**Background**

We build palletizing cells to order for small packers who have one packing line and one person stacking cartons by hand. They have no room for a fence. They need a palletizing cell with a collaborative robot arm, a gripper, an infeed conveyor and places for two pallets, so that the line runs on while a full pallet is changed. We expect to sell 40 cells a year.

**Goals**

- Stack 8 cartons a minute, each 216 x 264 x 238 mm and 6 kg, with the tool moving at no more than 1 m/s.
- Fill both pallets (1,200 x 1,000 x 144 mm) to 1.6 m above the floor.
- Carry 25 kg at the tool flange, gripper included.
- Stop on contact with a person, to ISO 10218-2 and ISO/TS 15066.
- Keep hold of the cartons when power or air fails.
- We must be able to repair the arm ourselves.
- Selling price: 85,000 euros at most.

**Constraints**

- Floor area 3.5 x 3.5 m with both pallets in place. No anchors in the customer's floor.
- Mass 650 kg at most without goods. The main unit passes a 1.1 m doorway.
- Trucks push pallets against the cell with up to 2 kN. People lean on the infeed with 500 N.
- The packing line hands cartons over at 630 mm.
- Supply: 230 V single phase, 16 A, and air at 6 bar.
- Tool interface: ISO 9409-1-50-4-M6.
- Indoors, with cardboard dust.
- Our shop cuts, folds, welds, machines and assembles. Foundries, moulders, printing services, coaters, board makers and catalogue dealers supply the rest.

The designer's answer:

**What the far pallet corner asks of the arm**

The pallets lie along the two long sides of the cell and the conveyor crosses one end. Each pallet has its 1,200 mm side against the cell, 483 mm from the centre line. The hardest place is a pair of cartons along the outer edge, centred 1,438 mm from J1. The wrist stands 185 mm beside the arm's plane, so 1,426 mm remain in that plane. At a 1.6 m stack, with a 192 mm gripper and 180 mm from flange to J5, J5 is 736 mm above J2. The arm must span √(1426² + 736²) = 1,605 mm. Links of 950 and 750 mm give 1,700.

Turning the pallet end-on puts that pair at 1,590 mm and asks for 1,742 mm, which is too far.

The arm's foot stands at 866 mm on a fixed pedestal. At 200 mm it would need 2,000 mm of span for the top layer. A lifting column would also reach, but it adds the cost of a seventh driven axis that the stack doesn't need.

**Standing free without ballast**

When J2's brake closes hard it can put 10 N m x 160 = 1,600 N m into the frame. Stretched upright, the stopped arm also pushes with about 1.07 kN at J2's height of 1.24 m, which makes 2,930 N m in all. The main unit weighs about 485 kg. On feet 410 mm from the centre line it resists 485 x 9.81 x 0.41 = 1,950 N m, and would tip. Ballast for a factor of 1.2 means 874 kg, which breaks the mass limit.

So the two pallet stops also serve as outriggers, with feet 1,280 mm out. The tipping edge then lies about 0.73 m from the centre of mass, taken 0.25 m toward the controller end. That resists 3,500 N m, or 1.2 times the sum. Brake springs of 14 N m would bring 4,100 N m and could lift a foot. Those of 10 N m still hold 1,600 N m against the arm's 1,020. The stops are screwed on, four M12 each, because the frame without them is 966 mm wide and passes the doorway.

The frame is welded from 80 x 80 x 4 mm S235 tube, sawn and drilled. Folded 4 mm wings guide the pallets. The pedestal is a separate weldment, so its top can be faced and reamed before it is bolted down.

**Torque, joint by joint**

- **J2:** stretched out, 25 kg at 1.88 m gives 461 N m. The links add about 560, so 1,020 N m stand against 1,090 rated. The motor gives 9.2 x 160 x 0.75 = 1,104 N m; the reducer sets the limit.
- **J1:** carries no weight moment. It turns about 155 kg m², and 1,090 N m brings that to 80°/s in 0.2 s. It gets the same size of drive as J2.
- **J3:** about 360 N m against 465.
- **J4:** a load centred at the flange face lies at most 258 mm off its axis, so 63 N m plus the wrist, against 104. The full gripper's centre is further out, but with the tool kept upright it lies only 185 mm off. Its bearing sees about 265 N m of static tilt, so J5's motor goes on a wider reducer.
- **J5:** the load hangs below it. Its 104 N m hold the wrist and 25 kg just under 0.4 m out if the tool is tilted.
- **J6:** 40 N m turn about 0.6 kg m².

**A joint that feels contact**

Motor current alone is a poor sign of touch, because gear friction hides small forces. Each reducer therefore drives its link through a spoked disc with strain gauges. The large disc has twelve spokes, 4.5 mm thick and 15 deep. At 1,090 N m each takes 1,244 N over 14 mm, or about 170 MPa in bending. That strains the gauges well. The brake's 1,600 N m brings about 250, and the arm's tilt adds some 80 by estimate, still below the 500 MPa yield of quenched and tempered 42CrMo4. Fatigue at the spokes' 3.5 mm corners has still to be worked out. The discs are turned and milled.

Reducer, motor, brake and encoder sit on one axis round a cable tube and come out as one cartridge. We buy the strain wave units, frameless motors, brakes and encoders, and make the housings, shafts and caps. This lets us repair the arm. Cables and air pass through the joints, so none hangs along the arm to catch a carton or a sleeve.

**Links and covers at 40 a year**

The upper arm's waist is 148 mm across with an 8 mm wall. J2's full torque stresses it to 1.09e6 / 1.17e5 = 9 MPa, so stiffness and pouring set the wall. The moving links are sand cast in A356 and the base in iron, then milled. A die-casting tool cannot pay back on 40 parts a year. The same sum rules out moulding tools for the seven covers, which are printed in PA12 and painted. The cover openings also let a straight key reach most of the output screws; J4 needs a hatch.

**Two cartons in each pick**

At 1 m/s the longest trip out and back takes about 8 s; I allow 3 s for gripping and ramps. One carton a trip gives 5 a minute, two give nearly 11. So the gripper has two vacuum heads. They slide on a slotted aluminium beam between 192 and 325 mm pitch, which suits both sides of the carton. Gripper and two cartons weigh about 22.5 kg.

Fifteen cups at 42 N hold 630 N against a carton's 59 N. The ejectors suck without power. A 5-litre receiver and non-return valves bridge a loss of air.

**Infeed and its tie**

Ten bought 50 mm rollers stand at 76.2 mm, six chain pitches, so one chain and one worm gearmotor turn them all. Separate motor rollers would need more drives and wiring. The side channels are folded 3 mm steel.

A bent 30 x 3 mm tube ties conveyor to frame and carries the leads, so none lies on the floor. Under 500 N along the conveyor it sees 79 MPa in bending and 25 in shear, about 90 combined.

**Cabinet round a fixed arm**

The skins are laser-cut and folded 2 mm sheet, the door 1.5 mm. The roof is open toward the conveyor, so it slides off with the arm in place. A lip seal, door tape and a filter fan are to keep dust out. The bought controller slides out through the end wall; the switchgear stands behind the door.

**Assembly and service**

The frame and pedestal come first, then the finished arm, which plugs in under J1 through hand holes in the column. Switchgear goes in while the sides are open. Hood, roof, door and controller follow, then gripper and conveyor.

**Check against the brief**

- 8 cartons a minute: to be tested. Odd counts and turned rows need single trips, which cost time. A layer of 18 takes 14 trips, so they must average 9.6 s, against 11 for the longest; that mean is yet to be calculated.
- Both pallets to 1.6 m: met in reach, 1,605 of 1,700 mm. At the far corner the arm can't lift a carton over its neighbour in the top layer, so far cartons go first. Collision-free paths are to be tested. So is stacking on one pallet while the other is changed.
- 25 kg: not shown yet. J2 has 6% to spare with the load's centre at the flange face, but the links' 560 N m is an estimate. It must be worked out from the parts' masses, and may not pass 629. This is the arm's tightest margin.
- Contact stop: to be tested, but 1 m/s is too fast near people. The 22.5 kg at the flange alone bring about 7 J to a chest, and ISO/TS 15066 allows 1.6. A scanner that slows the arm when someone comes near must be added; it isn't in the model yet.
- Hold on failure: to be tested, above all the receiver's time.
- Own repair: met. The cartridges come out and apart, and their bought parts are catalogue sizes with hubs and threads to order.
- Price: not costed. Parts and hours still have to be added up. The fixed pedestal, sand castings, printed covers and single conveyor drive serve it.
- Floor area: met, 3.06 x 2.97 m with the guide rods fully out.
- No anchors: to be tested. The factor is 3,500 / 1,600 = 2.2 with the arm level and 3,500 / 2,930 = 1.2 with it upright. The test must show whether the feet stay down, and how far a stretched arm sinks before the 10 N m brake stops it.
- Mass: met, about 560 kg estimated.
- Doorway: met, 966 mm with the stops off.
- 2 kN from a truck: to be tested. The wing's fold sees about 100 MPa and the stop 80, but the stop's whole moment also goes through the rail's 4 mm wall, where its root is welded on. That wall needs a sum of its own. Sliding is open too, as the feet need a friction of 2,000 / (485 x 9.81) = 0.42, which the pads' maker has to confirm.
- 500 N on the infeed: not met with a safe margin. The tie itself holds, but its two M6 screws sit in a 3 mm brace wall. A level push at the channels' top makes 320 N m, and the empty conveyor's weight resists only about 230. A post bolted to the frame's front tube must hold the drive channel near its top, where the push acts. Its section and screws have to be worked out for a push at the packing line's end, 0.5 m beyond the front tube, and it takes a few of the 90 kg still free.
- 630 mm handover: met, rollers at 628 and adjustable feet.
- Supply: to be tested. The connected 2,400 W is 10.4 A at a power factor of 1, but at 0.65, which drives without correction can have, it is 16 A. We need the controller's real factor from its maker. Air at 6 bar is to be tested with the ejectors.
- Tool interface: met, four M6 on a 50 mm circle with a 31.5 mm pilot.
- Dust: to be tested.

Weak spots that stay open: a 216 mm carton sometimes lies on only two rollers, so its bottom must be firm. The buyer has yet to confirm that; otherwise the rollers must stand at five chain pitches, 63.5 mm. The joints can turn far enough for the arm to strike the cabinet; only the controller's zones prevent it. These must be safety-rated and proven before release, or the joints need hard stops. The wrist casting is thick at J5's ring, so the first one is to be cut open.

The model that follows still has no post at the infeed and no scanner. I won't release the cell until both are in.

design.py (build123d, millimetres) builds the pieces and their assembly, and ends with product, the parts list, where each made piece names the folder of its shop programs. Its other words: bodies: what moves as one, the first standing still; joins: how the copies of a body hold; joints: a tree, each at 0 in the pose drawn; stops: copies that meet at the end of a range; couples: gears, screws, belts and cables; cables: drawn only; order: each copy with the way it comes from, and how far; show: about six seconds of the product at work; beside: lies by the product; carries: the load of its use; yearly: how many are made in a year; spec: the ratings, loads, sizes and flows of such a product; drives: what moves each axis; tools: tool points with their payload; unit: two parts of one bought reducer or screw. Part 1 of 6:

FILE: design.py
"""Collaborative two-pallet palletizing cell: six-axis arm, vacuum gripper, cabinet on a welded frame, infeed conveyor."""

import functools
import math
from types import SimpleNamespace as Sizes

from build123d import *


# ---- Axes ----
MOUNT_Z = 866  # the arm's mounting face above the floor
SHOULDER_H = 370  # mounting face to J2
UPPER_ARM = 950  # J2 to J3
FOREARM = 750  # J3 to J5
WRIST_OFFSET = 185  # J4 to J6, sideways
FLANGE_L = 180  # J5 to the flange face
ARM_OFFSET = 298  # J1 to the middle of the upper arm, sideways
LEAN = 3  # upper arm, back from upright
DROOP = 8  # forearm, below level

# ---- Skin of the links: X runs along a link, Y along J2, J3 and J5; rows are (x, radius) ----
TURRET_R, TURRET_SIDE, TURRET_TOP = 117.5, 72, 121
SHOULDER_R, ELBOW_R, WRIST_R = 113, 94, 68  # barrels at the seams of J2, J3 and J5
UPPER_ARM_ROWS = [(0, 114), (115, 103), (265, 86), (385, 77), (500, 74), (620, 76), (740, 84), (850, 92), (UPPER_ARM, 95)]
ELBOW_ROWS = [(0, 95), (75, 88), (145, 82), (195, 81)]
FOREARM_ROWS = [(196, 81), (340, 72), (480, 67), (580, 68), (680, 76), (FOREARM, 79)]
WRIST_ROWS = [(0, 70), (50, 65), (98, 57.5), (123, 57)]
BLEND = 25  # radius where a barrel runs into its limb
COVER_WALL, COVER_SEAT, COVER_STOP = 3, 3, 8  # wall, seat under a screw's head, and the spigot on which that screw pulls tight
FOAM, GASKET = 1.5, 1  # a foam gasket or pad as cut, and as squeezed
COVER_M, COVER_SCREW_L, COVER_INSET, COVER_BOSS = 4, 12, 7, 15
LAMP_W, LAMP_LOW, LAMP_END = 24, 12, -18  # the lamp over the turret: width, its lower end above J2, its upper end beside J1
LENS_T, LENS_LEDGE, STRIP_T = 1.7, 3, 3
SEAM = 1  # gap between two links

UP = (Align.CENTER, Align.CENTER, Align.MIN)
DOWN = (Align.CENTER, Align.CENTER, Align.MAX)
ALONG, AGAINST, RIGHT, LEFT, ABOVE, BELOW = (1, 0, 0), (-1, 0, 0), (0, 1, 0), (0, -1, 0), (0, 0, 1), (0, 0, -1)
CUT = Mode.SUBTRACT
FLIP = Rot(180, 0, 0)
PITCH = {3: 0.5, 4: 0.7, 5: 0.8, 6: 1, 8: 1.25, 10: 1.5, 12: 1.75, 16: 2}
CLEAR = {3: 3.4, 4: 4.5, 5: 5.5, 6: 6.6, 8: 9, 10: 11, 12: 13.5, 16: 18}
HEAD = {3: 5.5, 4: 7, 5: 8.5, 6: 10, 8: 13, 10: 16, 12: 18}
KEY = {3: 2.5, 4: 3, 5: 4, 6: 5, 8: 6, 10: 8, 12: 10}
COUNTERBORE = {3: 6.5, 4: 8, 6: 11}
SUNK_HEAD = {4: 9, 10: 22.4}
CLINCH = {3: 4.2, 4: 5.4, 6: 8.7}  # holes for self-clinching nuts and standoffs
PILOT = 0.03  # what a spigot is smaller than its bore
BOND = 0.05  # play of a bonded seat
LEAD_IN = 0.5


def sin(degrees):
    return math.sin(math.radians(degrees))


def cos(degrees):
    return math.cos(math.radians(degrees))


def circle_of(d, count, start=None):
    """Points spread evenly round a circle; the first lies half a step from X unless start says otherwise."""
    start = 180 / count if start is None else start
    return [(d / 2 * cos(start + 360 * k / count), d / 2 * sin(start + 360 * k / count)) for k in range(count)]


def link_frame(origin, along):
    return Plane(origin, x_dir=along, z_dir=Vector(along).cross(Vector(0, 1, 0))).location


SHOULDER = Vector(0, 0, MOUNT_Z + SHOULDER_H)
UPPER_ARM_WAY, FOREARM_WAY = Vector(sin(LEAN), 0, cos(LEAN)), Vector(-cos(DROOP), 0, -sin(DROOP))
ELBOW = SHOULDER + UPPER_ARM_WAY * UPPER_ARM
WRIST = ELBOW + FOREARM_WAY * FOREARM + Vector(0, WRIST_OFFSET, 0)
TOOL = WRIST - Vector(0, 0, FLANGE_L)
AT = {"base": Location((0, 0, MOUNT_Z)), "turret": link_frame(SHOULDER, (0, 0, 1)), "upper arm": link_frame(SHOULDER, UPPER_ARM_WAY),
      "elbow": link_frame(ELBOW, FOREARM_WAY), "forearm": link_frame(ELBOW, FOREARM_WAY), "wrist": link_frame(WRIST, (0, 0, -1)), "flange": Location(TOOL)}


def limb(rows, wall, y=0, balls=(True, True)):
    """A smooth body of revolution along X through rows, closed by a ball or cut square at each end."""
    rows = [(x, r - wall) for x, r in rows]
    (x0, r0), (x1, r1) = rows[0], rows[-1]
    turns = (0, 15, 30, 45, 60, 75)
    line = [(x0 - r0 * cos(a), r0 * sin(a)) for a in turns] * balls[0] + rows + [(x1 + r1 * cos(a), r1 * sin(a)) for a in turns[::-1]] * balls[1]
    ways = [(0, 1) if balls[0] else (line[1][0] - x0, line[1][1] - r0), (0, -1) if balls[1] else (x1 - line[-2][0], r1 - line[-2][1])]
    with BuildPart(mode=Mode.PRIVATE) as body:
        with BuildSketch(Plane.XY.shift_origin((0, y, 0))):
            with BuildLine():
                Spline(*line, tangents=[Vector(way).normalized() for way in ways], tangent_scalars=(1, 1))
                Polyline(*dict.fromkeys([line[-1], (line[-1][0], 0), (line[0][0], 0), line[0]]))
            make_face()
        revolve(axis=Axis((0, y, 0), (1, 0, 0)))
    return body.part.solid()


def barrel(x, y0, r0, y1, r1):
    """A slightly tapered drum along Y, from the middle of a limb out to a seam."""
    at = Plane((x, y0, 0), x_dir=(0, 0, -1), z_dir=(0, y1 - y0, 0))
    return Solid.make_cylinder(r0, abs(y1 - y0), at) if r0 == r1 else Solid.make_cone(r0, r1, abs(y1 - y0), at)


def dome(wall, foot):
    """The turret's upright drum with its domed top."""
    r, top = TURRET_R - wall, TURRET_TOP - wall
    with BuildPart(mode=Mode.PRIVATE) as body:
        with BuildSketch():
            with BuildLine():
                Polyline((top, 0), (foot, 0), (foot, -r), (TURRET_SIDE, -r))
                Spline((TURRET_SIDE, -r), (top - 27, 11 - r), (top - 11, 48 - r), (top, 0), tangents=[(1, 0), (0, 1)], tangent_scalars=(1, 1))
            make_face()
        revolve(axis=Axis.X)
    return body.part.solid()


def slant(x, y, angle):
    """The plane of a cover's rim: through (x, y), facing the way that angle gives from X."""
    return Plane((x, y, 0), x_dir=(sin(angle), -cos(angle), 0), z_dir=(cos(angle), sin(angle), 0))


# ---- Features that many pieces share ----
def turned(*points):
    """A solid of revolution about Z from (radius, z) corners."""
    return Solid.revolve(Face(Wire.make_polygon([(r, 0, z) for r, z in dict.fromkeys(points)])), 360, Axis.Z)


def ring(outer, inner, z0, z1):
    return turned((inner / 2, z0), (outer / 2, z0), (outer / 2, z1), (inner / 2, z1))


def broken_ring(outer, inner, z0, z1):
    """A ring with its four edges broken, so that it seats against a turned shoulder."""
    r0, r1, c = inner / 2, outer / 2, 0.4
    return turned((r0 + c, z0), (r1 - c, z0), (r1, z0 + c), (r1, z1 - c), (r1 - c, z1), (r0 + c, z1), (r0, z1 - c), (r0, z0 + c))


def block(x0, x1, y0, y1, z0, z1):
    return Solid.make_box(abs(x1 - x0), abs(y1 - y0), abs(z1 - z0), Plane((min(x0, x1), min(y0, y1), min(z0, z1))))


def core_d(m):
    return round((m - PITCH[m]) * 20) / 20


def thread_depths(m, engaged):
    """How deep tap and drill go for a screw that engages so far."""
    return engaged + 2 * PITCH[m], engaged + 4 * PITCH[m]


def drilled(d, depth):
    """A blind hole down from z = 0, ending in a 140 degree point."""
    return turned((0, 0), (d / 2, 0), (d / 2, -depth), (0, -depth - d / 2 * sin(20) / cos(20)))


def tapped(m, engaged):
    (tap, drill), core = thread_depths(m, engaged), core_d(m) / 2
    return turned((0, 0), (m / 2, 0), (m / 2, -tap), (core, -tap), (core, -drill), (0, -drill - core * sin(20) / cos(20)))


def through(d, depth):
    return ring(d, 0, -depth, 0)


def at_points(points, z=0, turn=Location()):
    return [Pos(x, y, z) * turn for x, y in points]


def placed(tool, points, z=0, on=Location(), turn=Location()):
    return [tool.moved(on * place) for place in at_points(points, z, turn)]


def grid(xs, ys):
    return [(x, y) for x in xs for y in ys]


def both(value):
    return (-value, value)


def facing(origin, way, x_way=None):
    """A place whose Z points the given way: the seat of a screw, the mouth of a hole, the end of a tube."""
    return Plane(origin, x_dir=x_way, z_dir=way).location


def folded(points, thickness, radii=None):
    """The section of a folded sheet: points is one face, the metal lies to its left; inner radii are one thickness unless given."""
    points = [Vector(*p) for p in points]
    ways = [(b - a).normalized() for a, b in zip(points, points[1:])]
    lefts = [Vector(-w.Y, w.X) for w in ways]
    mitres = [lefts[0], *((a + b) / (1 + a.dot(b)) for a, b in zip(lefts, lefts[1:])), lefts[-1]]
    other = [p + m * thickness for p, m in zip(points, mitres)]
    face = Face(Wire.make_polygon(points + other[::-1]))
    for k, radius in enumerate(radii or [thickness] * (len(points) - 2), 1):
        inside, outside = (other[k], points[k]) if ways[k - 1].cross(ways[k]).Z > 0 else (points[k], other[k])
        for corner, r in ((inside, radius), (outside, radius + thickness)):
            face = face.fillet_2d(r, [min(face.vertices(), key=lambda v: (Vector(v) - corner).length)])
    return face


def swept(section, plane, start, end):
    """A section that lies in a plane, drawn out along the plane's normal."""
    return Solid.extrude(plane.offset(start) * section, plane.z_dir * (end - start))


def box_tube(w, h, wall, length):
    """Welded rectangular tube along Z from 0, EN 10219."""
    with BuildPart(mode=Mode.PRIVATE) as tube:
        with BuildSketch():
            RectangleRounded(w, h, 2 * wall)
            RectangleRounded(w - 2 * wall, h - 2 * wall, wall, mode=CUT)
        extrude(amount=length)
    return tube.part


@functools.cache
def make_cap_screw(m, length):
    """ISO 4762."""
    with BuildPart() as screw:
        add(turned((0, -length), (0.39 * m, -length), (m / 2, 0.12 * m - length), (m / 2, 0), (HEAD[m] / 2, 0), (HEAD[m] / 2, 0.9 * m), (HEAD[m] / 2 - 0.1 * m, m),
                   (0, m)))
        with BuildSketch(Plane.XY.offset(m)):
            RegularPolygon(KEY[m] / 2, 6, major_radius=False)
        extrude(amount=-0.55 * m, mode=CUT)
    return screw.part


@functools.cache
def make_button_screw(m, length):
    """ISO 7380."""
    r = {4: 3.8, 5: 4.75, 6: 5.25, 8: 7, 10: 8.75}[m]
    with BuildPart() as screw:
        add(turned((0, -length), (0.39 * m, -length), (m / 2, 0.12 * m - length), (m / 2, 0), (r, 0), (r, 0.08 * m), (0.9 * r, 0.22 * m), (0.65 * r, 0.44 * m),
                   (0.42 * r, 0.55 * m), (0, 0.55 * m)))
        with BuildSketch(Plane.XY.offset(0.55 * m)):
            RegularPolygon(0.3 * m, 6, major_radius=False)
        extrude(amount=-0.3 * m, mode=CUT)
    return screw.part


def make_sunk_screw(m, length):
    """ISO 10642."""
    head = SUNK_HEAD[m] / 2
    with BuildPart() as screw:
        add(turned((0, -length), (0.4 * m, -length), (m / 2, 0.1 * m - length), (m / 2, m / 2 - head), (head, 0), (0, 0)))
        with BuildSketch():
            RegularPolygon({4: 2.5, 10: 6}[m] / 2, 6, major_radius=False)
        extrude(amount=-0.375 * m, mode=CUT)
    return screw.part


@functools.cache
def make_dowel(d, length):
    """ISO 2338."""
    with BuildPart() as pin:
        Cylinder(d / 2, length, align=UP)
        chamfer(pin.edges().filter_by(GeomType.CIRCLE), 0.1 * d)
    return pin.part


@functools.cache
def make_set_screw(m, length):
    """ISO 4026."""
    with BuildPart() as screw:
        add(turned((0, -length), (m / 3, -length), (m / 2, m / 6 - length), (m / 2, 0), (0, 0)))
        with BuildSketch():
            RegularPolygon(m / 4, 6, major_radius=False)
        extrude(amount=-2, mode=CUT)
    return screw.part


@functools.cache
def make_nut(m, flats, height):
    with BuildPart() as nut:
        with BuildSketch():
            RegularPolygon(flats / 2, 6, major_radius=False)
            Circle(m / 2, mode=CUT)
        extrude(amount=height)
    return nut.part


@functools.cache
def make_washer(bore, outer, thickness):
    with BuildPart() as washer:
        add(ring(outer, bore, 0, thickness))
    return washer.part


@functools.cache
def make_clinch_nut(m):
    body, height = {4: (7.9, 2), 6: (11, 4)}[m]
    with BuildPart() as nut:
        add([ring(body, m, 0, height), ring(CLINCH[m], m, -0.9, 0)])
    return nut.part


@functools.cache
def make_standoff(m, flats, height, stud):
    with BuildPart() as standoff:
        with BuildSketch():
            RegularPolygon(flats / 2, 6, major_radius=False)
        extrude(amount=height)
        Cylinder(m / 2, stud, align=DOWN)
        add(ring(m, 0, height - 2 * m, height), mode=CUT)
    return standoff.part


@functools.cache
def make_star_knob(d, stud):
    """Four-lobed hand knob with an M8 stud."""
    with BuildPart() as knob:
        with BuildSketch(Plane.XY.offset(12)) as grip:
            Circle(d / 2)
            with PolarLocations(0.58 * d, 4):
                Circle(0.25 * d, mode=CUT)
            fillet(grip.vertices(), 2.5)
        extrude(amount=11)
        Cylinder(9, 12, align=UP)
        Cylinder(4, stud, align=DOWN)
    return knob.part


# ---- Joint drives: z runs from the reducer's seat toward the driven link ----
SPIGOT_H, RIM_LOW, HUB_SPIGOT, FOIL_T, GAUGE_L = 3, 2, 2.5, 0.3, 2  # torque sensor disc and its gauges
BEARING_W, BALL_D, FLOOR_T, HOUSING_FLANGE, HOUSING_SPIGOT, SHAFT_FLANGE = 7, 3, 10, 5, 2, 4
CODE_RING_T, CODE_RING_WALL, CODE_GAP, READER_T, READER_PLUG_H = 5, 5.5, 0.5, 2, 4  # the encoder's reader lies between its two rings, an air gap from each
READER_PLUG_W, READER_FOOT, READER_PILOT_H, READER_DOWEL, READER_DOWEL_L, READER_DOWEL_IN = 13, 6, 1.5, 3, 16, 4
RING_SET_M, RING_SET_L = 3, 5
TUBE_STEP, TUBE_COLLAR = 0.75, 2  # the cable tube's shoulder for the output ring, and the length of the collar that seats in the reducer
CAP_T, CAP_FLOAT, CAP_BOSS, CAP_BOSS_H, CAP_NOTCH_R, GRIP_NECK = 1.5, 0.5, 7.5, 1, 3, 5  # end cap, and the neck of the grip in which the harness is tied
CAP_M, CAP_SCREW_L, CAP_SEAT, CAP_ANGLES, CAP_DOWEL_ANGLE, BOARD_SCREW_L = 3, 20, 6, (90, 200, 340), 300, 8
HOSE_D, HOSE_EYE = 6, 6.6  # the air hose is not tied with the cables: it turns and slides in a stiff eye of each grip
CLIP_L, CLIP_W, CLIP_T, CLIP_H, CLIP_M, CLIP_SCREW_L, GAUGE_LEAD = 10.5, 6, 1, 8, 3, 6, 2  # holds the gauges' two leads on the hub of the sensor disc
BOARD_T, BOARD_R, BOARD_CENTRE, BOARD_HALF = 1.6, 53, -16, 38  # the board is a segment of a disc; its straight edge faces the cable tube
BOARD_HOLES = grid([4], both(20))
BOARD_PLUGS = {"in": (4.5, 0), "out": (12.5, 0), "torque": (20.5, 0), "encoder": (28.5, 0), "lamp": (17, 33), "cells": (17, -33)}
PLUG_H = 7.3
SEAL_W, SEAL_GROOVE, SEAL_SQUEEZE = 5, 1, 0.6
FLAT_DEPTH, BRAKE_SPIGOT = 0.8, 2  # the brake's hub sits on two flats, between the shaft's shoulder and the encoder's ring
SPLINES, SPLINE_W, SPLINE_PLAY = 12, 3, 0.05  # its disc slides on the hub, further both ways than air gap and wear ask
EARTH_M, EARTH_SCREW_L, EARTH_FLAT, LUG_T, LUG_L, LUG_BARREL = 4, 6, 0.5, 0.8, 12.5, 3.6


def drive(**given):
    s = Sizes(**given)
    s.motor = given.get("motor", s)  # the size whose motor, brake and encoder it takes
    s.rim_top = s.out + RIM_LOW + s.rim  # where the driven link lies
    s.top, s.skirt, s.skirt_d = s.rim_top + SPIGOT_H, s.rim_top - SEAM, s.od + 1
    s.hub = s.top - s.out
    s.input = -s.depth - 1
    s.stack0 = -s.depth - s.lead
    s.stack1 = s.stack0 - s.stack
    s.floor = s.stack1 - s.ends - 1.5
    s.back = s.floor - FLOOR_T
    s.brake_back = s.back - s.brake_h
    s.shaft_end = s.brake_back - CODE_GAP - CODE_RING_T
    s.reader = s.shaft_end - CODE_GAP - READER_T
    s.ring_end = s.reader - CODE_GAP - CODE_RING_T
    s.tube_end, s.tube_top, s.out_floor = s.ring_end - CODE_GAP - s.tail[2], s.top - 4, s.out - HUB_SPIGOT - 0.5
    s.cap_back = s.tube_end - CAP_FLOAT - CAP_T
    s.board = s.cap_back - CAP_BOSS_H
    s.mouth, s.way = s.cap_back - GRIP_NECK, s.tube - 2 * s.tube_wall - 1.5  # where the harness enters, and the bore that keeps it off the tube's edges
    s.board_x = s.tube / 2 + 5
    s.tube_body = s.tube + 2 * TUBE_STEP
    s.in_bore, s.shaft_bore, s.hub_seat, s.brake_pilot = s.tube + 8, s.tube_body + 1, s.bearing - 1, s.bearing_od - 3
    s.hub_end, s.flats, s.groove = s.floor - BEARING_W - 1.5, s.hub_seat - 2 * FLAT_DEPTH, s.out + RIM_LOW + 1
    s.ring_d = s.hub_seat + 2 * CODE_RING_WALL
    s.reader_pilot, s.cap_pcd, s.cap_d = s.ring_d + 4, s.ring_d + 17, s.ring_d + 26
    *s.cap_holes, s.cap_dowel = [circle_of(s.cap_pcd, 1, angle)[0] for angle in (*CAP_ANGLES, CAP_DOWEL_ANGLE)]
    s.play = 0.08 if s.body > 100 else PILOT  # of its spigots in the links
    s.dowel_hole = s.dowel + 0.2  # in the link: the pilot centres, the dowel only clocks
    s.lead_at, s.reader_plug = (-round(s.gap / 2 + s.lead_d / 2 + 0.8, 1), 0), (0, -s.ring_d / 2 - 7.5)
    s.flange_holes, s.out_holes, s.rim_holes = circle_of(s.pcd, s.n), circle_of(s.out_pcd, s.out_n), circle_of(s.rim_pcd, s.rim_n)
    s.in_holes, s.motor_holes, s.brake_holes = circle_of(s.in_pcd, 4), circle_of(s.can_pcd, 4), circle_of(s.brake_pcd, 3, 0)
    s.dowel_at, s.clip_at = (s.rim_pcd / 2, 0), (s.tube / 2 + 5.5, 0)
    s.board_holes = [(s.board_x + x, y) for x, y in BOARD_HOLES]
    s.socket_holes = [(-x, y) for x, y in s.board_holes]
    s.earth = facing((0, s.can / 2 - EARTH_FLAT, s.back + FLOOR_T / 2), RIGHT, AGAINST)
    s.motor_set = facing((0, (s.flats - BOND) / 2 + RING_SET_L, s.shaft_end + CODE_RING_T / 2), RIGHT)
    s.output_set = facing((0, s.tube / 2 + RING_SET_L, s.ring_end + CODE_RING_T / 2), RIGHT)
    return s


# Rows: reducer, its output and input, motor, brake and cable tube, sensor disc, and the spokes that measure.
# tail: bore, outside and width of the bearing at the cable tube's tail; web: the diameters between which the spokes stand free.
LARGE = drive(name="Large", size=50, ratio=160, od=214, flange=18, pcd=196, n=16, m=8, length=30, body=176, depth=40, ring=26,
              out=35, out_d=148, out_pilot=90, out_pcd=112, out_n=12, out_m=10, out_l=30, in_d=88, in_pcd=76, in_m=5, in_l=12,
              stator=130, gap=98, stack=42, ends=7, lead=14, lead_d=7, seat=56, bearing=50, bearing_od=65, can=138, can_pcd=157, can_m=6, can_l=16,
              brake_d=116, brake_h=22, brake_pcd=88, brake_m=5, brake_l=30, tube=40, tube_wall=1.5, tail=(45, 55, 6), socket=(34, 31, 13),
              disc=208, rim=12, rim_pcd=192, rim_n=12, rim_m=8, rim_l=25, pilot=172, dowel=6, spokes=12, spoke=4.5, web=(132, 160), corner=3.5)
MEDIUM = drive(name="Medium", size=40, ratio=120, od=175, flange=14, pcd=158, n=12, m=6, length=25, body=140, depth=40, ring=21,
               out=30, out_d=118, out_pilot=70, out_pcd=88, out_n=12, out_m=8, out_l=25, in_d=72, in_pcd=62, in_m=4, in_l=10,
               stator=115, gap=87, stack=30, ends=6.5, lead=12, lead_d=7, seat=45, bearing=40, bearing_od=52, can=123, can_pcd=131.5, can_m=4, can_l=12,
               brake_d=106, brake_h=17, brake_pcd=74, brake_m=4, brake_l=25, tube=32, tube_wall=1.5, tail=(35, 44, 5), socket=(34, 31, 13),
               disc=169, rim=11, rim_pcd=155, rim_n=12, rim_m=6, rim_l=20, pilot=138, dowel=6, spokes=8, spoke=3.6, web=(103, 129), corner=3)
SMALL = drive(name="Small", size=25, ratio=100, od=115, flange=9, pcd=102, n=12, m=4, length=16, body=90, depth=26, ring=15,
              out=21, out_d=76, out_pilot=38, out_pcd=50, out_n=8, out_m=5, out_l=20, in_d=63, in_pcd=56, in_m=3, in_l=10,
              stator=70, gap=51, stack=25, ends=5, lead=14, lead_d=4, seat=33, bearing=30, bearing_od=42, can=76, can_pcd=83, can_m=3, can_l=10,
              brake_d=68, brake_h=14, brake_pcd=54, brake_m=3, brake_l=20, tube=22, tube_wall=1, tail=(25, 32, 4), socket=(18, 17, 8.5),
              disc=110, rim=9, rim_pcd=100, rim_n=12, rim_m=4, rim_l=16, pilot=88, dowel=4, spokes=8, spoke=3, web=(60, 81), corner=2.5)
MINI = drive(name="Mini", size=20, ratio=100, od=95, flange=10, pcd=84, n=8, m=4, length=16, body=74, depth=24, ring=12,
             out=19, out_d=60, out_pilot=28, out_pcd=36, out_n=8, out_m=4, out_l=20, in_d=52, in_pcd=45, in_m=3, in_l=10,
             stator=54, gap=40, stack=22, ends=4, lead=15, lead_d=4, seat=28, bearing=25, bearing_od=37, can=60, can_pcd=67, can_m=3, can_l=10,
             brake_d=62, brake_h=14, brake_pcd=45, brake_m=3, brake_l=20, tube=18, tube_wall=1, tail=(20, 27, 4), socket=(18, 17, 8.5),
             disc=90, rim=8, rim_pcd=80, rim_n=8, rim_m=4, rim_l=30, pilot=70, dowel=4, spokes=8, spoke=2.2, web=(44, 64), corner=2.5)
# J4 has the small motor on a wider reducer, whose output bearing carries the forearm: it bears 580 N m of tilt, and gets 350 at most.
WIDE = drive(**vars(SMALL) | dict(name="Wide", size=32, od=147, flange=11, pcd=132, m=5, length=20, body=115, depth=32, ring=17,
                                  out=25, out_d=97, out_pilot=56, out_pcd=72, out_n=12, out_l=25,
                                  disc=142, rim=10, rim_pcd=130, rim_m=5, rim_l=20, pilot=112, dowel=5, spokes=12, spoke=2, web=(82, 105), corner=2.5))
TRAY_POSTS, TRAY_POST_M, TRAY_POST_STUD = circle_of(LARGE.out_pcd, 3, 60), 5, 8  # on the large disc's hub
PLATE_POSTS, PLATE_POST_M, PLATE_POST_STUD, PLATE_POST_L = circle_of(129, 4), 4, 6, 150  # on the large motor housing; J1's carry the connector plate


def make_reducer_housing(s):
    with BuildPart() as case:
        r = (s.body - s.play) / 2
        add(turned((s.can / 2, LEAD_IN - s.depth), (s.can / 2 + LEAD_IN, -s.depth), (r - 1, -s.depth), (r, 1 - s.depth), (r, 0), (s.od / 2, 0), (s.od / 2, s.flange),
                   (r, s.flange), (r, s.out - 4),
                   (s.out_d / 2 + 0.45, s.out - 4), (s.out_d / 2 + 0.45, 2), (s.in_d / 2 + 0.45, 2), (s.in_d / 2 + 0.45, 2.5 - s.depth), (s.can / 2, 2.5 - s.depth)))
        add(placed(through(CLEAR[s.m], s.flange), s.flange_holes, s.flange), mode=CUT)
        add(placed(through(s.can_m, s.can_l), s.motor_holes, -s.depth, turn=FLIP), mode=CUT)
    return case.part


def make_reducer_output(s):
    with BuildPart() as output:
        r, pilot, bore = s.out_d / 2, s.out_pilot / 2, (s.tube_body + BOND) / 2
        add(turned((bore, 2.3), (r, 2.3), (r, s.out - LEAD_IN), (r - LEAD_IN, s.out), (pilot + LEAD_IN, s.out), (pilot, s.out - LEAD_IN), (pilot, s.out_floor),
                   (bore + 0.4, s.out_floor), (bore, s.out_floor - 0.4)))
        add(placed(through(s.out_m, s.out_l - s.hub + 3), s.out_holes, s.out), mode=CUT)
    return output.part


def make_wave_generator(s):
    with BuildPart() as shaft:
        add(broken_ring(s.in_d, s.in_bore, s.input, 1.7))
        add(placed(through(s.in_m, s.in_l), s.in_holes, s.input, turn=FLIP), mode=CUT)
    return shaft.part


def rotor_shaft_outline(s, to_grind=0):
    """Its outside from the tail to the flange, and from the spigot to the flange. The bearing is pressed on a ground k5 seat, and the rotor is bonded."""
    c, hub, bearing, seat, spigot = LEAD_IN, (s.hub_seat - BOND) / 2, s.bearing / 2 + 0.005 + to_grind, (s.seat - BOND) / 2, (s.in_bore - PILOT) / 2
    tail = [(hub - c, s.shaft_end), (hub, s.shaft_end + c), (hub, s.hub_end), (bearing, s.floor - BEARING_W - 0.5), (bearing, s.floor), (seat - c, s.floor),
            (seat, s.floor + c),
            (seat, s.stack0), (s.seat / 2 + 1, s.stack0), (s.seat / 2 + 1, s.input - SHAFT_FLANGE), (s.in_d / 2, s.input - SHAFT_FLANGE)]
    nose = [(spigot - c, s.input + SPIGOT_H), (spigot, s.input + SPIGOT_H - c), (spigot, s.input), (s.in_d / 2, s.input)]
    return tail, nose


def make_rotor_shaft(s):
    tail, nose = rotor_shaft_outline(s)
    with BuildPart() as shaft:
        add(turned((s.shaft_bore / 2, s.shaft_end), *tail, *nose[::-1], (s.shaft_bore / 2, s.input + SPIGOT_H)))
        add(placed(through(CLEAR[s.in_m], SHAFT_FLANGE), s.in_holes, s.input), mode=CUT)
        add([block(*both(s.hub_seat), y, 2 * y, s.shaft_end, s.hub_end) for y in both((s.flats - BOND) / 2)], mode=CUT)
    return shaft.part


def make_rotor(s):
    """The shaft's screws stand outside the small rotors, and are reached through the iron of the large ones."""
    with BuildPart() as rotor:
        add(broken_ring(s.gap - 1.2, s.seat, s.stack1, s.stack0))
        with Locations((0, 0, s.stack1)):
            with PolarLocations(s.gap / 2, 10):
                Box(4, 1, s.stack, align=UP, mode=CUT)  # between the magnets
        if s.in_pcd < s.gap:
            add(placed(through(HEAD[s.in_m] + 1, s.stack), s.in_holes, s.stack0), mode=CUT)
    return rotor.part


def make_stator(s):
    r0, r1 = s.gap / 2, s.stator / 2
    with BuildPart() as stator:
        add(turned((r0, s.stack0), (r0 + 0.5, s.stack0), (r0 + 1.3, s.stack0 + s.ends), (r1 - 2.5, s.stack0 + s.ends), (r1 - 2, s.stack0), (r1, s.stack0),
                   (r1, s.stack1 + 0.4), (r1 - 0.4, s.stack1), (r1 - 2, s.stack1), (r1 - 2, s.stack1 - s.ends), (r0 + 0.5, s.stack1 - s.ends), (r0 + 0.5, s.stack1),
                   (r0, s.stack1)))
        add(placed(ring(s.lead_d, 0, s.board, s.stack1 - s.ends), [s.lead_at]))  # its phase and thermistor leads, sleeved
    return stator.part


def motor_housing_outline(s):
    """Its bore and spigot from the open end, and its outside from the back. The last step of the bore is the brake's pilot."""
    c, top, stator, bearing, spigot = LEAD_IN, HOUSING_SPIGOT - s.depth, (s.stator + BOND) / 2, s.bearing_od / 2 + 0.015, (s.can - PILOT) / 2
    bore = [(stator + c, top), (stator, top - c), (stator, s.stack1), (s.stator / 2 - 1.2, s.stack1), (s.stator / 2 - 1.2, s.floor), (bearing + c, s.floor),
            (bearing, s.floor - c),
            (bearing, s.floor - BEARING_W - 0.5), (s.brake_pilot / 2, s.floor - BEARING_W - 0.5), (s.brake_pilot / 2, s.back + c), (s.brake_pilot / 2 + c, s.back)]
    front = [(spigot - c, top), (spigot, top - c), (spigot, -s.depth), (s.body / 2 - 0.5, -s.depth)]
    back = [(s.can / 2 - c, s.back), (s.can / 2, s.back + c), (s.can / 2, -s.depth - HOUSING_FLANGE), (s.body / 2 - 0.5, -s.depth - HOUSING_FLANGE)]
    return bore, front, back


def make_motor_housing(s):
    bore, front, back = motor_housing_outline(s)
    with BuildPart() as housing:
        add(turned(*bore, *back, *front[::-1]))
        add(placed(through(CLEAR[s.can_m], HOUSING_FLANGE), s.motor_holes, -s.depth), mode=CUT)
        add(placed(through(s.brake_m, FLOOR_T), s.brake_holes, s.floor), mode=CUT)
        add(placed(through(s.lead_d + 1, FLOOR_T), [s.lead_at], s.floor), mode=CUT)
        add([block(*both(s.can / 2), s.can / 2 - EARTH_FLAT, s.can, s.back, s.floor + 1), tapped(EARTH_M, EARTH_SCREW_L - LUG_T).moved(s.earth)], mode=CUT)
        if s is LARGE:
            add(placed(tapped(PLATE_POST_M, PLATE_POST_STUD - 0.3), PLATE_POSTS, s.back, turn=FLIP), mode=CUT)
    return housing.part


def make_earth_lug():
    with BuildPart() as lug:
        with BuildSketch():
            Circle(4)
            Rectangle(LUG_L, 3, align=(Align.MIN, Align.CENTER))
            Circle(2.15, mode=CUT)
        extrude(amount=LUG_T)
        with Locations((LUG_L - 2.5, 0, LUG_BARREL / 2 + 0.2)):
            Cylinder(LUG_BARREL / 2, 5, rotation=(0, 90, 0))
    return lug.part


def lead_notch(s):
    """Open to the outside, so that brake, reader and cap come off past the motor's leads."""
    with BuildPart(mode=Mode.PRIVATE) as notch:
        with BuildSketch(Plane.XY.offset(s.board)):
            with Locations((s.lead_at[0] - 10, 0)):
                SlotCenterToCenter(20, s.lead_d + 1)
        extrude(amount=s.back - s.board)
    return notch.part


def bearing_ring(bore, outside, z, width, ball, outer):
    """The balls are drawn as one ring on the inner race"""
    middle = (bore + outside) / 2
    with BuildPart() as race:
        add(broken_ring(*((outside, middle + 0.3) if outer else (middle - 0.3, bore)), z, z + width))
        with Locations((0, 0, z + width / 2)):
            Torus(middle / 2, ball / 2 + 0.1 * outer, mode=CUT if outer else Mode.ADD)
    return race.part


def make_bearing_ring(s, outer):
    return bearing_ring(s.bearing, s.bearing_od, s.floor - BEARING_W, BEARING_W, BALL_D, outer)


def make_tail_bearing_ring(s, outer):
    """Pressed on the output ring's hub, it centres ring and cable tube in the end cap, where its outer ring floats."""
    bore, outside, width = s.tail
    return bearing_ring(bore, outside, s.tube_end, width, (outside - bore) / 4, outer)


def brake_disc_d(s):
    return s.brake_pcd - CLEAR[s.brake_m] - 3


def make_brake_body(s):
    """Its spigot centres it in the motor housing, and the recess in its back centres the encoder's reader."""
    with BuildPart() as body:
        add([ring(s.brake_d, s.bearing + 6, s.brake_back, s.back), broken_ring(s.brake_pilot - PILOT, s.bearing + 6, s.back - 1, s.back + BRAKE_SPIGOT)])
        add(ring(brake_disc_d(s) + 1, 0, s.back - 5.2, s.back - 1.8), mode=CUT)
        add(ring(s.brake_d + 1, s.brake_d - 2, s.back - 5.2, s.back - 1.8), mode=CUT)  # between the friction plate and the armature
        add(placed(through(CLEAR[s.brake_m], s.brake_h), s.brake_holes, s.back), mode=CUT)
        add([lead_notch(s), ring(s.reader_pilot, 0, s.brake_back, s.brake_back + READER_PILOT_H + 0.5)], mode=CUT)
        add(placed(through(CAP_M, 7.5), s.cap_holes, s.brake_back, turn=FLIP), mode=CUT)
        add(placed(through(READER_DOWEL, READER_DOWEL_IN), [s.cap_dowel], s.brake_back, turn=FLIP), mode=CUT)
    return body.part


def brake_splines(s, play=0):
    with BuildSketch(mode=Mode.PRIVATE) as splines:
        Circle(s.bearing / 2 + 1 + play)
        with PolarLocations(s.bearing / 2 + 1, SPLINES):
            Rectangle(SPLINE_W + 2 * play, SPLINE_W + 2 * play)
    return splines.sketch


def make_brake_hub(s):
    with BuildPart() as hub:
        extrude(Plane.XY.offset(s.hub_end) * brake_splines(s), amount=s.brake_back - CODE_GAP - s.hub_end)
        add(ring(s.hub_seat, 0, s.shaft_end, s.floor) & block(*both(s.hub_seat), *both(s.flats / 2), s.shaft_end, s.floor), mode=CUT)
    return hub.part


def make_brake_disc(s):
    with BuildPart() as disc:
        add(ring(brake_disc_d(s), 0, s.back - 5, s.back - 2))
        extrude(Plane.XY.offset(s.back) * brake_splines(s, SPLINE_PLAY), amount=-s.brake_h, mode=CUT)
    return disc.part


def set_screw_thread(place):
    return ring(RING_SET_M, 0, -RING_SET_L - 1, 8).moved(place)


def make_motor_ring(s):
    with BuildPart() as code_ring:
        add(broken_ring(s.ring_d, s.hub_seat, s.shaft_end, s.shaft_end + CODE_RING_T))
        add(set_screw_thread(s.motor_set), mode=CUT)
    return code_ring.part


def make_output_ring(s):
    """It lies against the cable tube's shoulder, which sets its air gap; its hub carries the tail bearing."""
    seat = s.tail[0]
    with BuildPart() as code_ring:
        add([broken_ring(s.ring_d, s.tube, s.ring_end, s.ring_end + CODE_RING_T), ring(seat + 2.4, s.tube, s.ring_end - CODE_GAP, s.ring_end + 1),
             broken_ring(seat + 0.01, s.tube, s.tube_end, s.ring_end)])
        add(set_screw_thread(s.output_set), mode=CUT)
    return code_ring.part


def make_encoder_reader(s):
    """It has a track and a channel of its own on each face. Its metal carrier stands on feet, with one pilot in the brake and one in the end cap."""
    with BuildPart() as reader:
        add(ring(s.cap_d, s.shaft_bore, s.reader, s.reader + READER_T))
        add(broken_ring(s.reader_pilot - PILOT, s.ring_d + 1, s.reader - READER_PILOT_H, s.brake_back + READER_PILOT_H))
        add(placed(ring(READER_FOOT, 0, s.reader, s.brake_back), [*s.cap_holes, s.cap_dowel]))
        add(placed(block(*both(READER_PLUG_W / 2), -2.5, 2.5, -READER_PLUG_H, 0), [s.reader_plug], s.reader))
        add([lead_notch(s), *placed(ring(CLEAR[CAP_M], 0, s.reader, s.brake_back), s.cap_holes)], mode=CUT)
        add(placed(ring(READER_DOWEL + PILOT, 0, s.reader, s.brake_back), [s.cap_dowel]), mode=CUT)
    return reader.part


def end_cap_bore(s):
    """From the reader's side: its pilot, the room of the output ring, the seat of the tail bearing and the hole of the grip."""
    c, pilot, bearing, hole = 0.3, s.reader_pilot / 2, s.tail[1] / 2 + 0.01, s.tube / 2 + 1
    room, floor = s.ring_end - CODE_GAP, s.tube_end - CAP_FLOAT
    return [(pilot + c, s.reader), (pilot, s.reader - c), (pilot, room), (bearing + c, room), (bearing, room - c), (bearing, floor), (hole, floor), (hole, s.board)]


def plug_notch(s):
    with BuildSketch(mode=Mode.PRIVATE) as notch:
        with Locations((0, s.reader_plug[1] + 3.5)):
            RectangleRounded(READER_PLUG_W + 3, 30, CAP_NOTCH_R, align=(Align.CENTER, Align.MAX))
    return notch.sketch


def make_end_cap(s):
    """Clamps the reader on the brake, metal on metal, and holds the tail bearing and the harness grip. Board and drive socket have bosses and screws of their own."""
    bosses = s.board_holes + s.socket_holes
    with BuildPart() as cap:
        add([ring(s.cap_d, 0, s.cap_back, s.reader), *placed(ring(CAP_BOSS, 0, s.board, s.cap_back), bosses)])
        add(ring(s.cap_d, 0, s.board, s.reader), mode=Mode.INTERSECT)
        add([turned((0, s.reader), *end_cap_bore(s), (0, s.board)), lead_notch(s)], mode=CUT)
        extrude(Plane.XY.offset(s.board) * plug_notch(s), amount=s.reader - s.board, mode=CUT)
        add(placed(ring(CLEAR[CAP_M], 0, s.board, s.reader), s.cap_holes), mode=CUT)
        add(placed(ring(COUNTERBORE[CAP_M], 0, s.board, s.reader - CAP_SEAT), s.cap_holes), mode=CUT)
        add(placed(tapped(CAP_M, BOARD_SCREW_L - BOARD_T), bosses, s.board, turn=FLIP), mode=CUT)
        add(placed(drilled(READER_DOWEL + 0.2, READER_DOWEL_IN + 1), [s.cap_dowel], s.reader), mode=CUT)
    return cap.part


def cable_tube_outline(s):
    """From the tail to the collar, and from the turning end to the collar. The body is bonded in the reducer's output, with the collar on its floor."""
    c, tail, body, nose, shoulder = 0.2, (s.tube - PILOT) / 2, s.tube_body / 2, s.tube / 2, s.reader - CODE_GAP
    return ([(tail - c, s.tube_end), (tail, s.tube_end + c), (tail, shoulder), (body, shoulder), (body, s.out_floor), (body + 1, s.out_floor)],
            [(nose - c, s.tube_top), (nose, s.tube_top - c), (nose, s.out_floor + TUBE_COLLAR), (body + 1, s.out_floor + TUBE_COLLAR)])


def make_cable_tube(s):
    (tail, nose), bore = cable_tube_outline(s), s.tube / 2 - s.tube_wall
    with BuildPart() as tube:
        add(turned((bore, s.tube_end), *tail, *nose[::-1], (bore, s.tube_top)))
    return tube.part


def make_cable_bush(s):
    """Stretched over the tube's turning end. Its flared mouth only guides the harness, which twists on into the next link."""
    outer, grip, way = s.tube / 2 + 1.8, 0.97 * s.tube / 2, s.way / 2
    with BuildPart() as bush:
        add(turned((grip, s.out + 2), (outer, s.out + 2), (outer, s.top + 1), (way + 1.5, s.top + 1), (way, s.top - 1.5), (way, s.tube_top), (grip, s.tube_top)))
    return bush.part


def make_harness_grip(s):
    """Slit rubber in the end cap, with a stiff eye for the air hose. The tie round its neck draws it shut on the cables, so that no twist reaches a plug;
    it is drawn open"""
    seat, way, front, eye = s.tube / 2 + 1.3, s.way / 2, s.tube_end - CAP_FLOAT, LANES["air"][2]
    with BuildPart() as grip:
        add(turned((way + 0.5, front), (seat, front), (seat, s.cap_back), (seat + 1.7, s.cap_back), (seat + 1.7, s.mouth + 1.5), (seat, s.mouth + 1.5), (seat, s.mouth),
                   (way + 1, s.mouth), (way, s.mouth + 1.5), (way, front - 1)))
        add([ring(HOSE_EYE + 1.2, 0, s.mouth + 1.5, front - 1).moved(Pos(eye, 0)), block(eye, way + 1, -1, 1, s.mouth + 1.5, front - 1)])
        add(ring(HOSE_EYE, 0, s.mouth, front).moved(Pos(eye, 0)), mode=CUT)
    return grip.part


def make_drive_socket(s):
    """Drawn with its plug. The motor's leads enter from below, and the cable from the side away from the tube."""
    (length, width, height), (x, y) = s.socket, s.socket_holes[1]
    with BuildPart() as socket:
        with BuildSketch(Plane.XY.offset(s.board)):
            with Locations((x, 0)):
                SlotCenterToCenter(2 * y, 8, rotation=90)
            with Locations(*s.socket_holes):
                Circle(CLEAR[CAP_M] / 2, mode=CUT)
        extrude(amount=-BOARD_T)
        add(block(1 - s.board_x, 1 - s.board_x - length, *both(width / 2), s.board, s.board - height))
        add(block(1 - s.board_x - length, 9 - s.board_x - length, -2, 2, s.board - height, s.board - height - 2))  # latch
    return socket.part


def make_joint_board():
    with BuildPart() as board:
        with BuildSketch():
            with Locations((BOARD_CENTRE, 0)):
                Circle(BOARD_R)
            Rectangle(BOARD_R, 2 * BOARD_HALF, align=(Align.MIN, Align.CENTER), mode=Mode.INTERSECT)
            with Locations(*BOARD_HOLES):
                Circle(1.6, mode=CUT)
        extrude(amount=BOARD_T)
    return board.part


def sensor_outline(s):
    """From the reducer's side outward, and from the link's side outward. Only the hub touches the reducer, and only the rim the link."""
    c, pilot, hub, spigot, low = LEAD_IN, (s.out_pilot - PILOT) / 2, s.web[0] / 2 - 0.5, (s.pilot - s.play) / 2, s.out + RIM_LOW
    lower = [(pilot - c, s.out - HUB_SPIGOT), (pilot, s.out - HUB_SPIGOT + c), (pilot, s.out), (hub, s.out), (hub, low), (s.disc / 2 - c, low), (s.disc / 2, low + c)]
    upper = [(spigot - c, s.top), (spigot, s.top - c), (spigot, s.rim_top), (s.disc / 2 - c, s.rim_top), (s.disc / 2, s.rim_top - c)]
    return lower, upper


def sensor_windows(s):
    """They leave spokes that are thin along the torque and deep against the tilt."""
    inner, outer = s.web
    with BuildSketch(mode=Mode.PRIVATE) as windows:
        Circle(outer / 2)
        Circle(inner / 2, mode=CUT)
        with PolarLocations((inner + outer) / 4, s.spokes):
            Rectangle(outer - inner, s.spoke, mode=CUT)
        fillet(windows.vertices(), s.corner)
    return windows.sketch


def make_sensor_disc(s):
    """Cut from bar that is bought quenched and tempered."""
    (lower, upper), way = sensor_outline(s), s.tube / 2 + 2
    with BuildPart() as disc:
        add(turned((way, lower[0][1]), *lower, *upper[::-1], (way, s.top)))
        extrude(Plane.XY.offset(s.top) * sensor_windows(s), amount=-s.hub, mode=CUT)
        add(ring(s.disc + 1, s.disc - 2 * SEAL_GROOVE, s.groove, s.groove + SEAL_W), mode=CUT)
        add(placed(through(CLEAR[s.out_m], s.hub), s.out_holes, s.top), mode=CUT)
        add(placed(through(s.rim_m if s is MINI else CLEAR[s.rim_m], s.rim), s.rim_holes, s.rim_top), mode=CUT)
        add(placed(through(s.dowel, s.rim), [s.dowel_at], s.rim_top) + placed(tapped(CLIP_M, CLIP_SCREW_L - CLIP_T), [s.clip_at], s.top), mode=CUT)
        if s is LARGE:
            add(placed(through(TRAY_POST_M, s.hub), TRAY_POSTS, s.top), mode=CUT)
    return disc.part


def make_sensing_set(s):
    """Two bridges on one flexible ring. A gauge lies on each flank of each spoke, at mid-depth, where the tilt does not strain it."""
    outer, half, middle = s.web[1] / 2, s.spoke / 2, (s.out + RIM_LOW + s.top) / 2
    x1 = outer - s.corner - 0.5
    with BuildPart() as gauges:
        add(ring(2 * outer + 3, 2 * outer - 2, s.top, s.top + FOIL_T))
        flanks = [block(x1 - GAUGE_L, x1, side * half, side * (half + FOIL_T), middle - GAUGE_L, s.top) for side in both(1)]
        saddle = block(x1 - GAUGE_L, outer, *both(half + FOIL_T), s.top, s.top + FOIL_T)
        add([foil.moved(Rot(0, 0, 360 * k / s.spokes)) for k in range(s.spokes) for foil in (saddle, *flanks)])
    return gauges.part


def make_gauge_clip():
    """It stands between two output screws. Its tie draws a rubber sleeve tight on the two leads, so that neither twist nor pull reaches the foil."""
    end = CLIP_L - CLIP_W / 2
    with BuildPart() as clip:
        add([block(-CLIP_W / 2, end, *both(CLIP_W / 2), 0, CLIP_T), block(end - 3.5, end, *both(CLIP_W / 2), 0, CLIP_H + GAUGE_LEAD)])
        with BuildSketch(Plane.YZ.offset(end)):
            with Locations((0, CLIP_H)):
                SlotCenterToCenter(GAUGE_LEAD + 0.2, GAUGE_LEAD + 0.1)
        extrude(amount=-3.5, mode=CUT)
        add(ring(CLEAR[CLIP_M], 0, 0, CLIP_T), mode=CUT)
    return clip.part


def make_lip_seal(s):
    """Its lip is bent back by the skirt. The band is made 3% smaller than its groove, and is drawn stretched"""
    r0, r1, lip, z = s.disc / 2 - SEAL_GROOVE - 0.02, s.disc / 2 + 1, s.skirt_d / 2 + SEAL_SQUEEZE, s.groove
    with BuildPart() as seal:
        add(turned((r0, z), (r1 + 0.5, z), (lip, z + SEAL_W - 1), (lip, z + SEAL_W), (r1, z + SEAL_W / 2), (r1, z + SEAL_W), (r0, z + SEAL_W)))
    return seal.part


# ---- Links ----
J1_SEAT = 140  # above the mounting face
J2_SEAT, J3_SEAT, J5_SEAT = 112, 150, 71  # beside the centre plane
J4_SEAT, J6_SEAT = ELBOW_ROWS[-1][0] - WIDE.skirt, WRIST_ROWS[-1][0] - MINI.skirt
BASE_FLANGE_D, BASE_FLANGE_T, BASE_SPOT, BASE_SEAT, BASE_FOOT_R, BASE_BORE = 300, 22, 22, 20, 121, 190
BASE_HOLES, BASE_DOWELS, BASE_M, BASE_DOWEL, DOWEL_DEPTH = circle_of(266, 8), circle_of(266, 2, 0), 12, 8, 13
BASE_SLOT = (10, BASE_DOWEL + 0.05)  # the first dowel locates the base in a reamed hole; the second only clocks it, in a slot that points at the first
RING_WALL, RING_PLAY = 3, 0.4  # green rings
# A hatch in the forearm's far side lets a hand and a key reach the output screws of J4: length and width of its cover and of its opening
HATCH, HATCH_SEAT, HATCH_WAY, HATCH_LEDGE = facing((300, 54, 0), RIGHT, ALONG), (150, 88), (112, 60), 13
HATCH_SCREWS = grid(both(66), [0]) + grid(both(28), both(37))

# Foam collars hold the harness off the walls of the long links: link, place on its axis, outside diameter and bore
COLLARS, COLLAR_L = {"Arm": ("upper arm", (500, ARM_OFFSET, 0), 136, 36), "Forearm": ("forearm", (480, 0, 0), 124, 22)}, 30
# The air hose is in four lengths, between swivels in the two collars and in the tool flange: diameter, length and place beside the collar's axis
SWIVEL_D, SWIVEL_L, SWIVEL_AT = 11, 34, (32, 0)


def seat(x, y, way, board=(1, 0, 0)):
    return Plane((x, y, 0), x_dir=board, z_dir=way).location


def joint(size, housing, seat_in, driven, seat_out, ring_l=0, ring_r=None):
    """ring_l, ring_r: length of the green ring that lies round the housing's skirt, and its radii at both ends."""
    return Sizes(size=size, housing=housing, seat_in=seat_in, driven=driven, seat_out=seat_out, fixed=AT[housing] * seat_in, moved=AT[driven] * seat_out, ring_l=ring_l,
                 ring_r=ring_r)


JOINTS = {
    1: joint(LARGE, "base", Pos(0, 0, J1_SEAT), "turret", seat(J1_SEAT - SHOULDER_H, 0, ALONG, RIGHT), 50, (TURRET_R, TURRET_R)),
    2: joint(LARGE, "turret", seat(0, J2_SEAT, RIGHT), "upper arm", seat(0, J2_SEAT, RIGHT)),
    3: joint(MEDIUM, "upper arm", seat(UPPER_ARM, J3_SEAT, LEFT), "elbow", seat(0, J3_SEAT, LEFT)),
    4: joint(WIDE, "elbow", seat(J4_SEAT, 0, ALONG, LEFT), "forearm", seat(J4_SEAT, 0, ALONG, LEFT), ELBOW_ROWS[-1][0] - ELBOW_ROWS[-2][0],
             (ELBOW_ROWS[-2][1], ELBOW_ROWS[-1][1])),
    5: joint(SMALL, "forearm", seat(FOREARM, J5_SEAT, RIGHT), "wrist", seat(0, J5_SEAT - WRIST_OFFSET, RIGHT)),
    6: joint(MINI, "wrist", seat(J6_SEAT, 0, ALONG, RIGHT), "flange", Pos(0, 0, FLANGE_L - J6_SEAT) * FLIP, WRIST_ROWS[-1][0] - WRIST_ROWS[-2][0],
             (WRIST_ROWS[-2][1], WRIST_ROWS[-1][1])),
}
TURRET_FOOT = J1_SEAT + LARGE.rim_top - SHOULDER_H
# Barrels are (x, y and radius at the limb's middle, y and radius at the seam); mouths are (joint, houses its drive, outer radius).
LINKS = {
    "turret": Sizes(wall=15, limb=lambda wall: dome(wall, TURRET_FOOT + wall), barrels=[(0, 0, 111, J2_SEAT + LARGE.skirt, SHOULDER_R)],
                    mouths=[(1, False, TURRET_R), (2, True, SHOULDER_R)]),
    "upper arm": Sizes(wall=8, limb=lambda wall: limb(UPPER_ARM_ROWS, wall, ARM_OFFSET),
                       barrels=[(0, ARM_OFFSET, 110, J2_SEAT + LARGE.rim_top, SHOULDER_R), (UPPER_ARM, ARM_OFFSET, 91.5, J3_SEAT - MEDIUM.skirt, ELBOW_R)],
                       mouths=[(2, False, SHOULDER_R), (3, True, ELBOW_R)]),
    "elbow": Sizes(wall=10, limb=lambda wall: limb(ELBOW_ROWS, wall, 0, (True, False)), barrels=[(0, 0, 91.5, J3_SEAT - MEDIUM.rim_top, ELBOW_R)],
                   mouths=[(3, False, ELBOW_R), (4, True, ELBOW_ROWS[-1][1])]),
    "forearm": Sizes(wall=7, limb=lambda wall: limb(FOREARM_ROWS, wall, 0, (False, True)), barrels=[(FOREARM, 0, 74, J5_SEAT + SMALL.skirt, WRIST_R)],
                     mouths=[(4, False, FOREARM_ROWS[0][1]), (5, True, WRIST_R)]),
    "wrist": Sizes(wall=6, limb=lambda wall: limb(WRIST_ROWS, wall, 0, (True, False)), barrels=[(0, 0, 66.5, J5_SEAT + SMALL.rim_top - WRIST_OFFSET, WRIST_R)],
                   mouths=[(5, False, WRIST_R), (6, True, WRIST_ROWS[-1][1])]),
}
# Covers are (link, plane of the rim, angle of the first of six screws).
COVERS = {
    "Turret": ("turret", slant(14, 0, -52), 30), "Shoulder": ("upper arm", slant(0, ARM_OFFSET + 32, 117), 0),
    "Arm head": ("upper arm", slant(UPPER_ARM, ARM_OFFSET + 25, 60), 0),
    "Elbow": ("elbow", slant(0, -3, -128), 30), "Forearm": ("forearm", slant(FOREARM, -4, -55), 30), "Wrist": ("wrist", slant(0, 7, 132), 30),
}


@functools.cache
def shape_of(link, wall=0):
    """A link's skin, or the room that lies so far inside it."""
    spec = LINKS[link]
    body = spec.limb(wall).fuse(*[barrel(x, y0, r0 - wall, y1, r1 - wall) for x, y0, r0, y1, r1 in spec.barrels]).solid()
    creases = [e for e in body.edges().filter_by(GeomType.BSPLINE) if e.bounding_box().size.Z > 1]
    return body if wall else body.fillet(BLEND, creases)


@functools.cache
def cover_screws(cover):
    """Six places on the rim, each far enough inside the skin for its thread and its head."""
    link, rim, start = COVERS[cover]
    places = []
    for x, y in circle_of(2, 6, start):
        way, reach = rim.x_dir * x + rim.y_dir * y, []
        for height in (-14, 0, GASKET + COVER_SEAT + 1):
            centre = rim.origin + rim.z_dir * height
            reach.append(min(d for p, _ in shape_of(link).find_intersection_points(Axis(centre, way)) if (d := (p - centre).dot(way)) > 0))
        places.append((round(x * (min(reach) - COVER_INSET), 1), round(y * (min(reach) - COVER_INSET), 1)))
    return places


def beyond(rim, height):
    return block(-400, 400, -200, 200, height, 250).moved(rim.location)


def oblong(size, z0, z1, grow=0):
    with BuildPart(mode=Mode.PRIVATE) as body:
        with BuildSketch(Plane.XY.offset(z0)):
            SlotOverall(size[0] + 2 * grow, size[1] + 2 * grow)
        extrude(amount=z1 - z0)
    return body.part.solid()


def mouth_place(number, houses):
    """z = 0 is the face that is screwed to, and z points out of the link."""
    j = JOINTS[number]
    return j.seat_in if houses else j.seat_out * Pos(0, 0, j.size.rim_top) * FLIP


def mouth_sizes(number, houses):
    """Bore, skirt height, screw holes, thread and how far the screws engage."""
    s = JOINTS[number].size
    return (s.body, s.skirt, s.flange_holes, s.m, s.length - s.flange) if houses else (s.pilot, 0, s.rim_holes, s.rim_m, s.rim_l - s.rim)


@functools.cache
def hollow_of(link, wash=0):
    """The cast room: it leaves a seat ring behind each mouth and a boss for each cover screw. A core is smaller by its wash."""
    spec, left = LINKS[link], []
    for number, houses, outer in spec.mouths:
        heavy = spec.wall >= 10  # a heavy wall meets the ring in a blend, a light one on its cone
        bore, depth, r = mouth_sizes(number, houses)[0] / 2, JOINTS[number].size.ring, outer - (spec.wall + 4 if heavy else 1.5)
        z = -depth - 0.6 * (r - bore)
        blend = [(outer + 1, z - 6 - 0.4 * spec.wall), (r + 4.5, z - 6), (r + 2.2, z - 2.2), (r, z)] if heavy else [(r, z)]
        left.append(turned((0, 80), (blend[0][0], 80), *blend, (bore, -depth), (0, -depth)).moved(mouth_place(number, houses)))
    room = shape_of(link, spec.wall + wash).cut(*left)
    if link == "forearm":
        room = room.cut(oblong(HATCH_SEAT, -HATCH_LEDGE, 40, 4).moved(HATCH)).fuse(oblong(HATCH_WAY, -HATCH_LEDGE - 5, 5).moved(HATCH))
    boss = turned((0, 8), (COVER_BOSS / 2, 8), (COVER_BOSS / 2, -15), (COVER_BOSS / 2 - 3, -18), (0, -18))
    return room.cut(*[b for cover, (of, rim, _) in COVERS.items() if of == link for b in placed(boss, cover_screws(cover), on=rim.location)])


def mouth_cuts(number, houses):
    """What is machined at a mouth: pilot bore, skirt, seat of the green ring, threads and dowel hole."""
    j, c = JOINTS[number], LEAD_IN
    s, (bore, skirt, holes, m, engaged) = j.size, mouth_sizes(number, houses)
    wide = [(s.skirt_d / 2, 0), (s.skirt_d / 2, skirt - 1), (s.skirt_d / 2 + 1, skirt)] if houses else []
    cuts = [turned((0, -s.ring - 1), (bore / 2, -s.ring - 1), (bore / 2, -c), (bore / 2 + c, 0), *wide, (0, skirt)), *placed(tapped(m, engaged), holes)]
    if not houses:
        cuts += placed(drilled(s.dowel_hole, 2 * s.dowel), [s.dowel_at])
    elif j.ring_l:
        cuts.append(ring(2 * j.ring_r[0] + 10, 2 * (j.ring_r[1] - RING_WALL), skirt - j.ring_l, skirt))
    return [cut.moved(mouth_place(number, houses)) for cut in cuts]


@functools.cache
def make_link(link):
    covers = [(cover, rim) for cover, (of, rim, _) in COVERS.items() if of == link]
    with BuildPart() as casting:
        add(shape_of(link))
        add(hollow_of(link), mode=CUT)
        for cover, rim in covers:
            add(beyond(rim, 0), mode=CUT)
            add(placed(tapped(COVER_M, COVER_SCREW_L - COVER_SEAT - GASKET), cover_screws(cover), on=rim.location), mode=CUT)
        for number, houses, _ in LINKS[link].mouths:
            add(mouth_cuts(number, houses), mode=CUT)
        if link == "forearm":
            add([oblong(HATCH_SEAT, 0, 40).moved(HATCH), *placed(tapped(COVER_M, COVER_SCREW_L - COVER_SEAT - GASKET), HATCH_SCREWS, on=HATCH)], mode=CUT)
    return casting.part
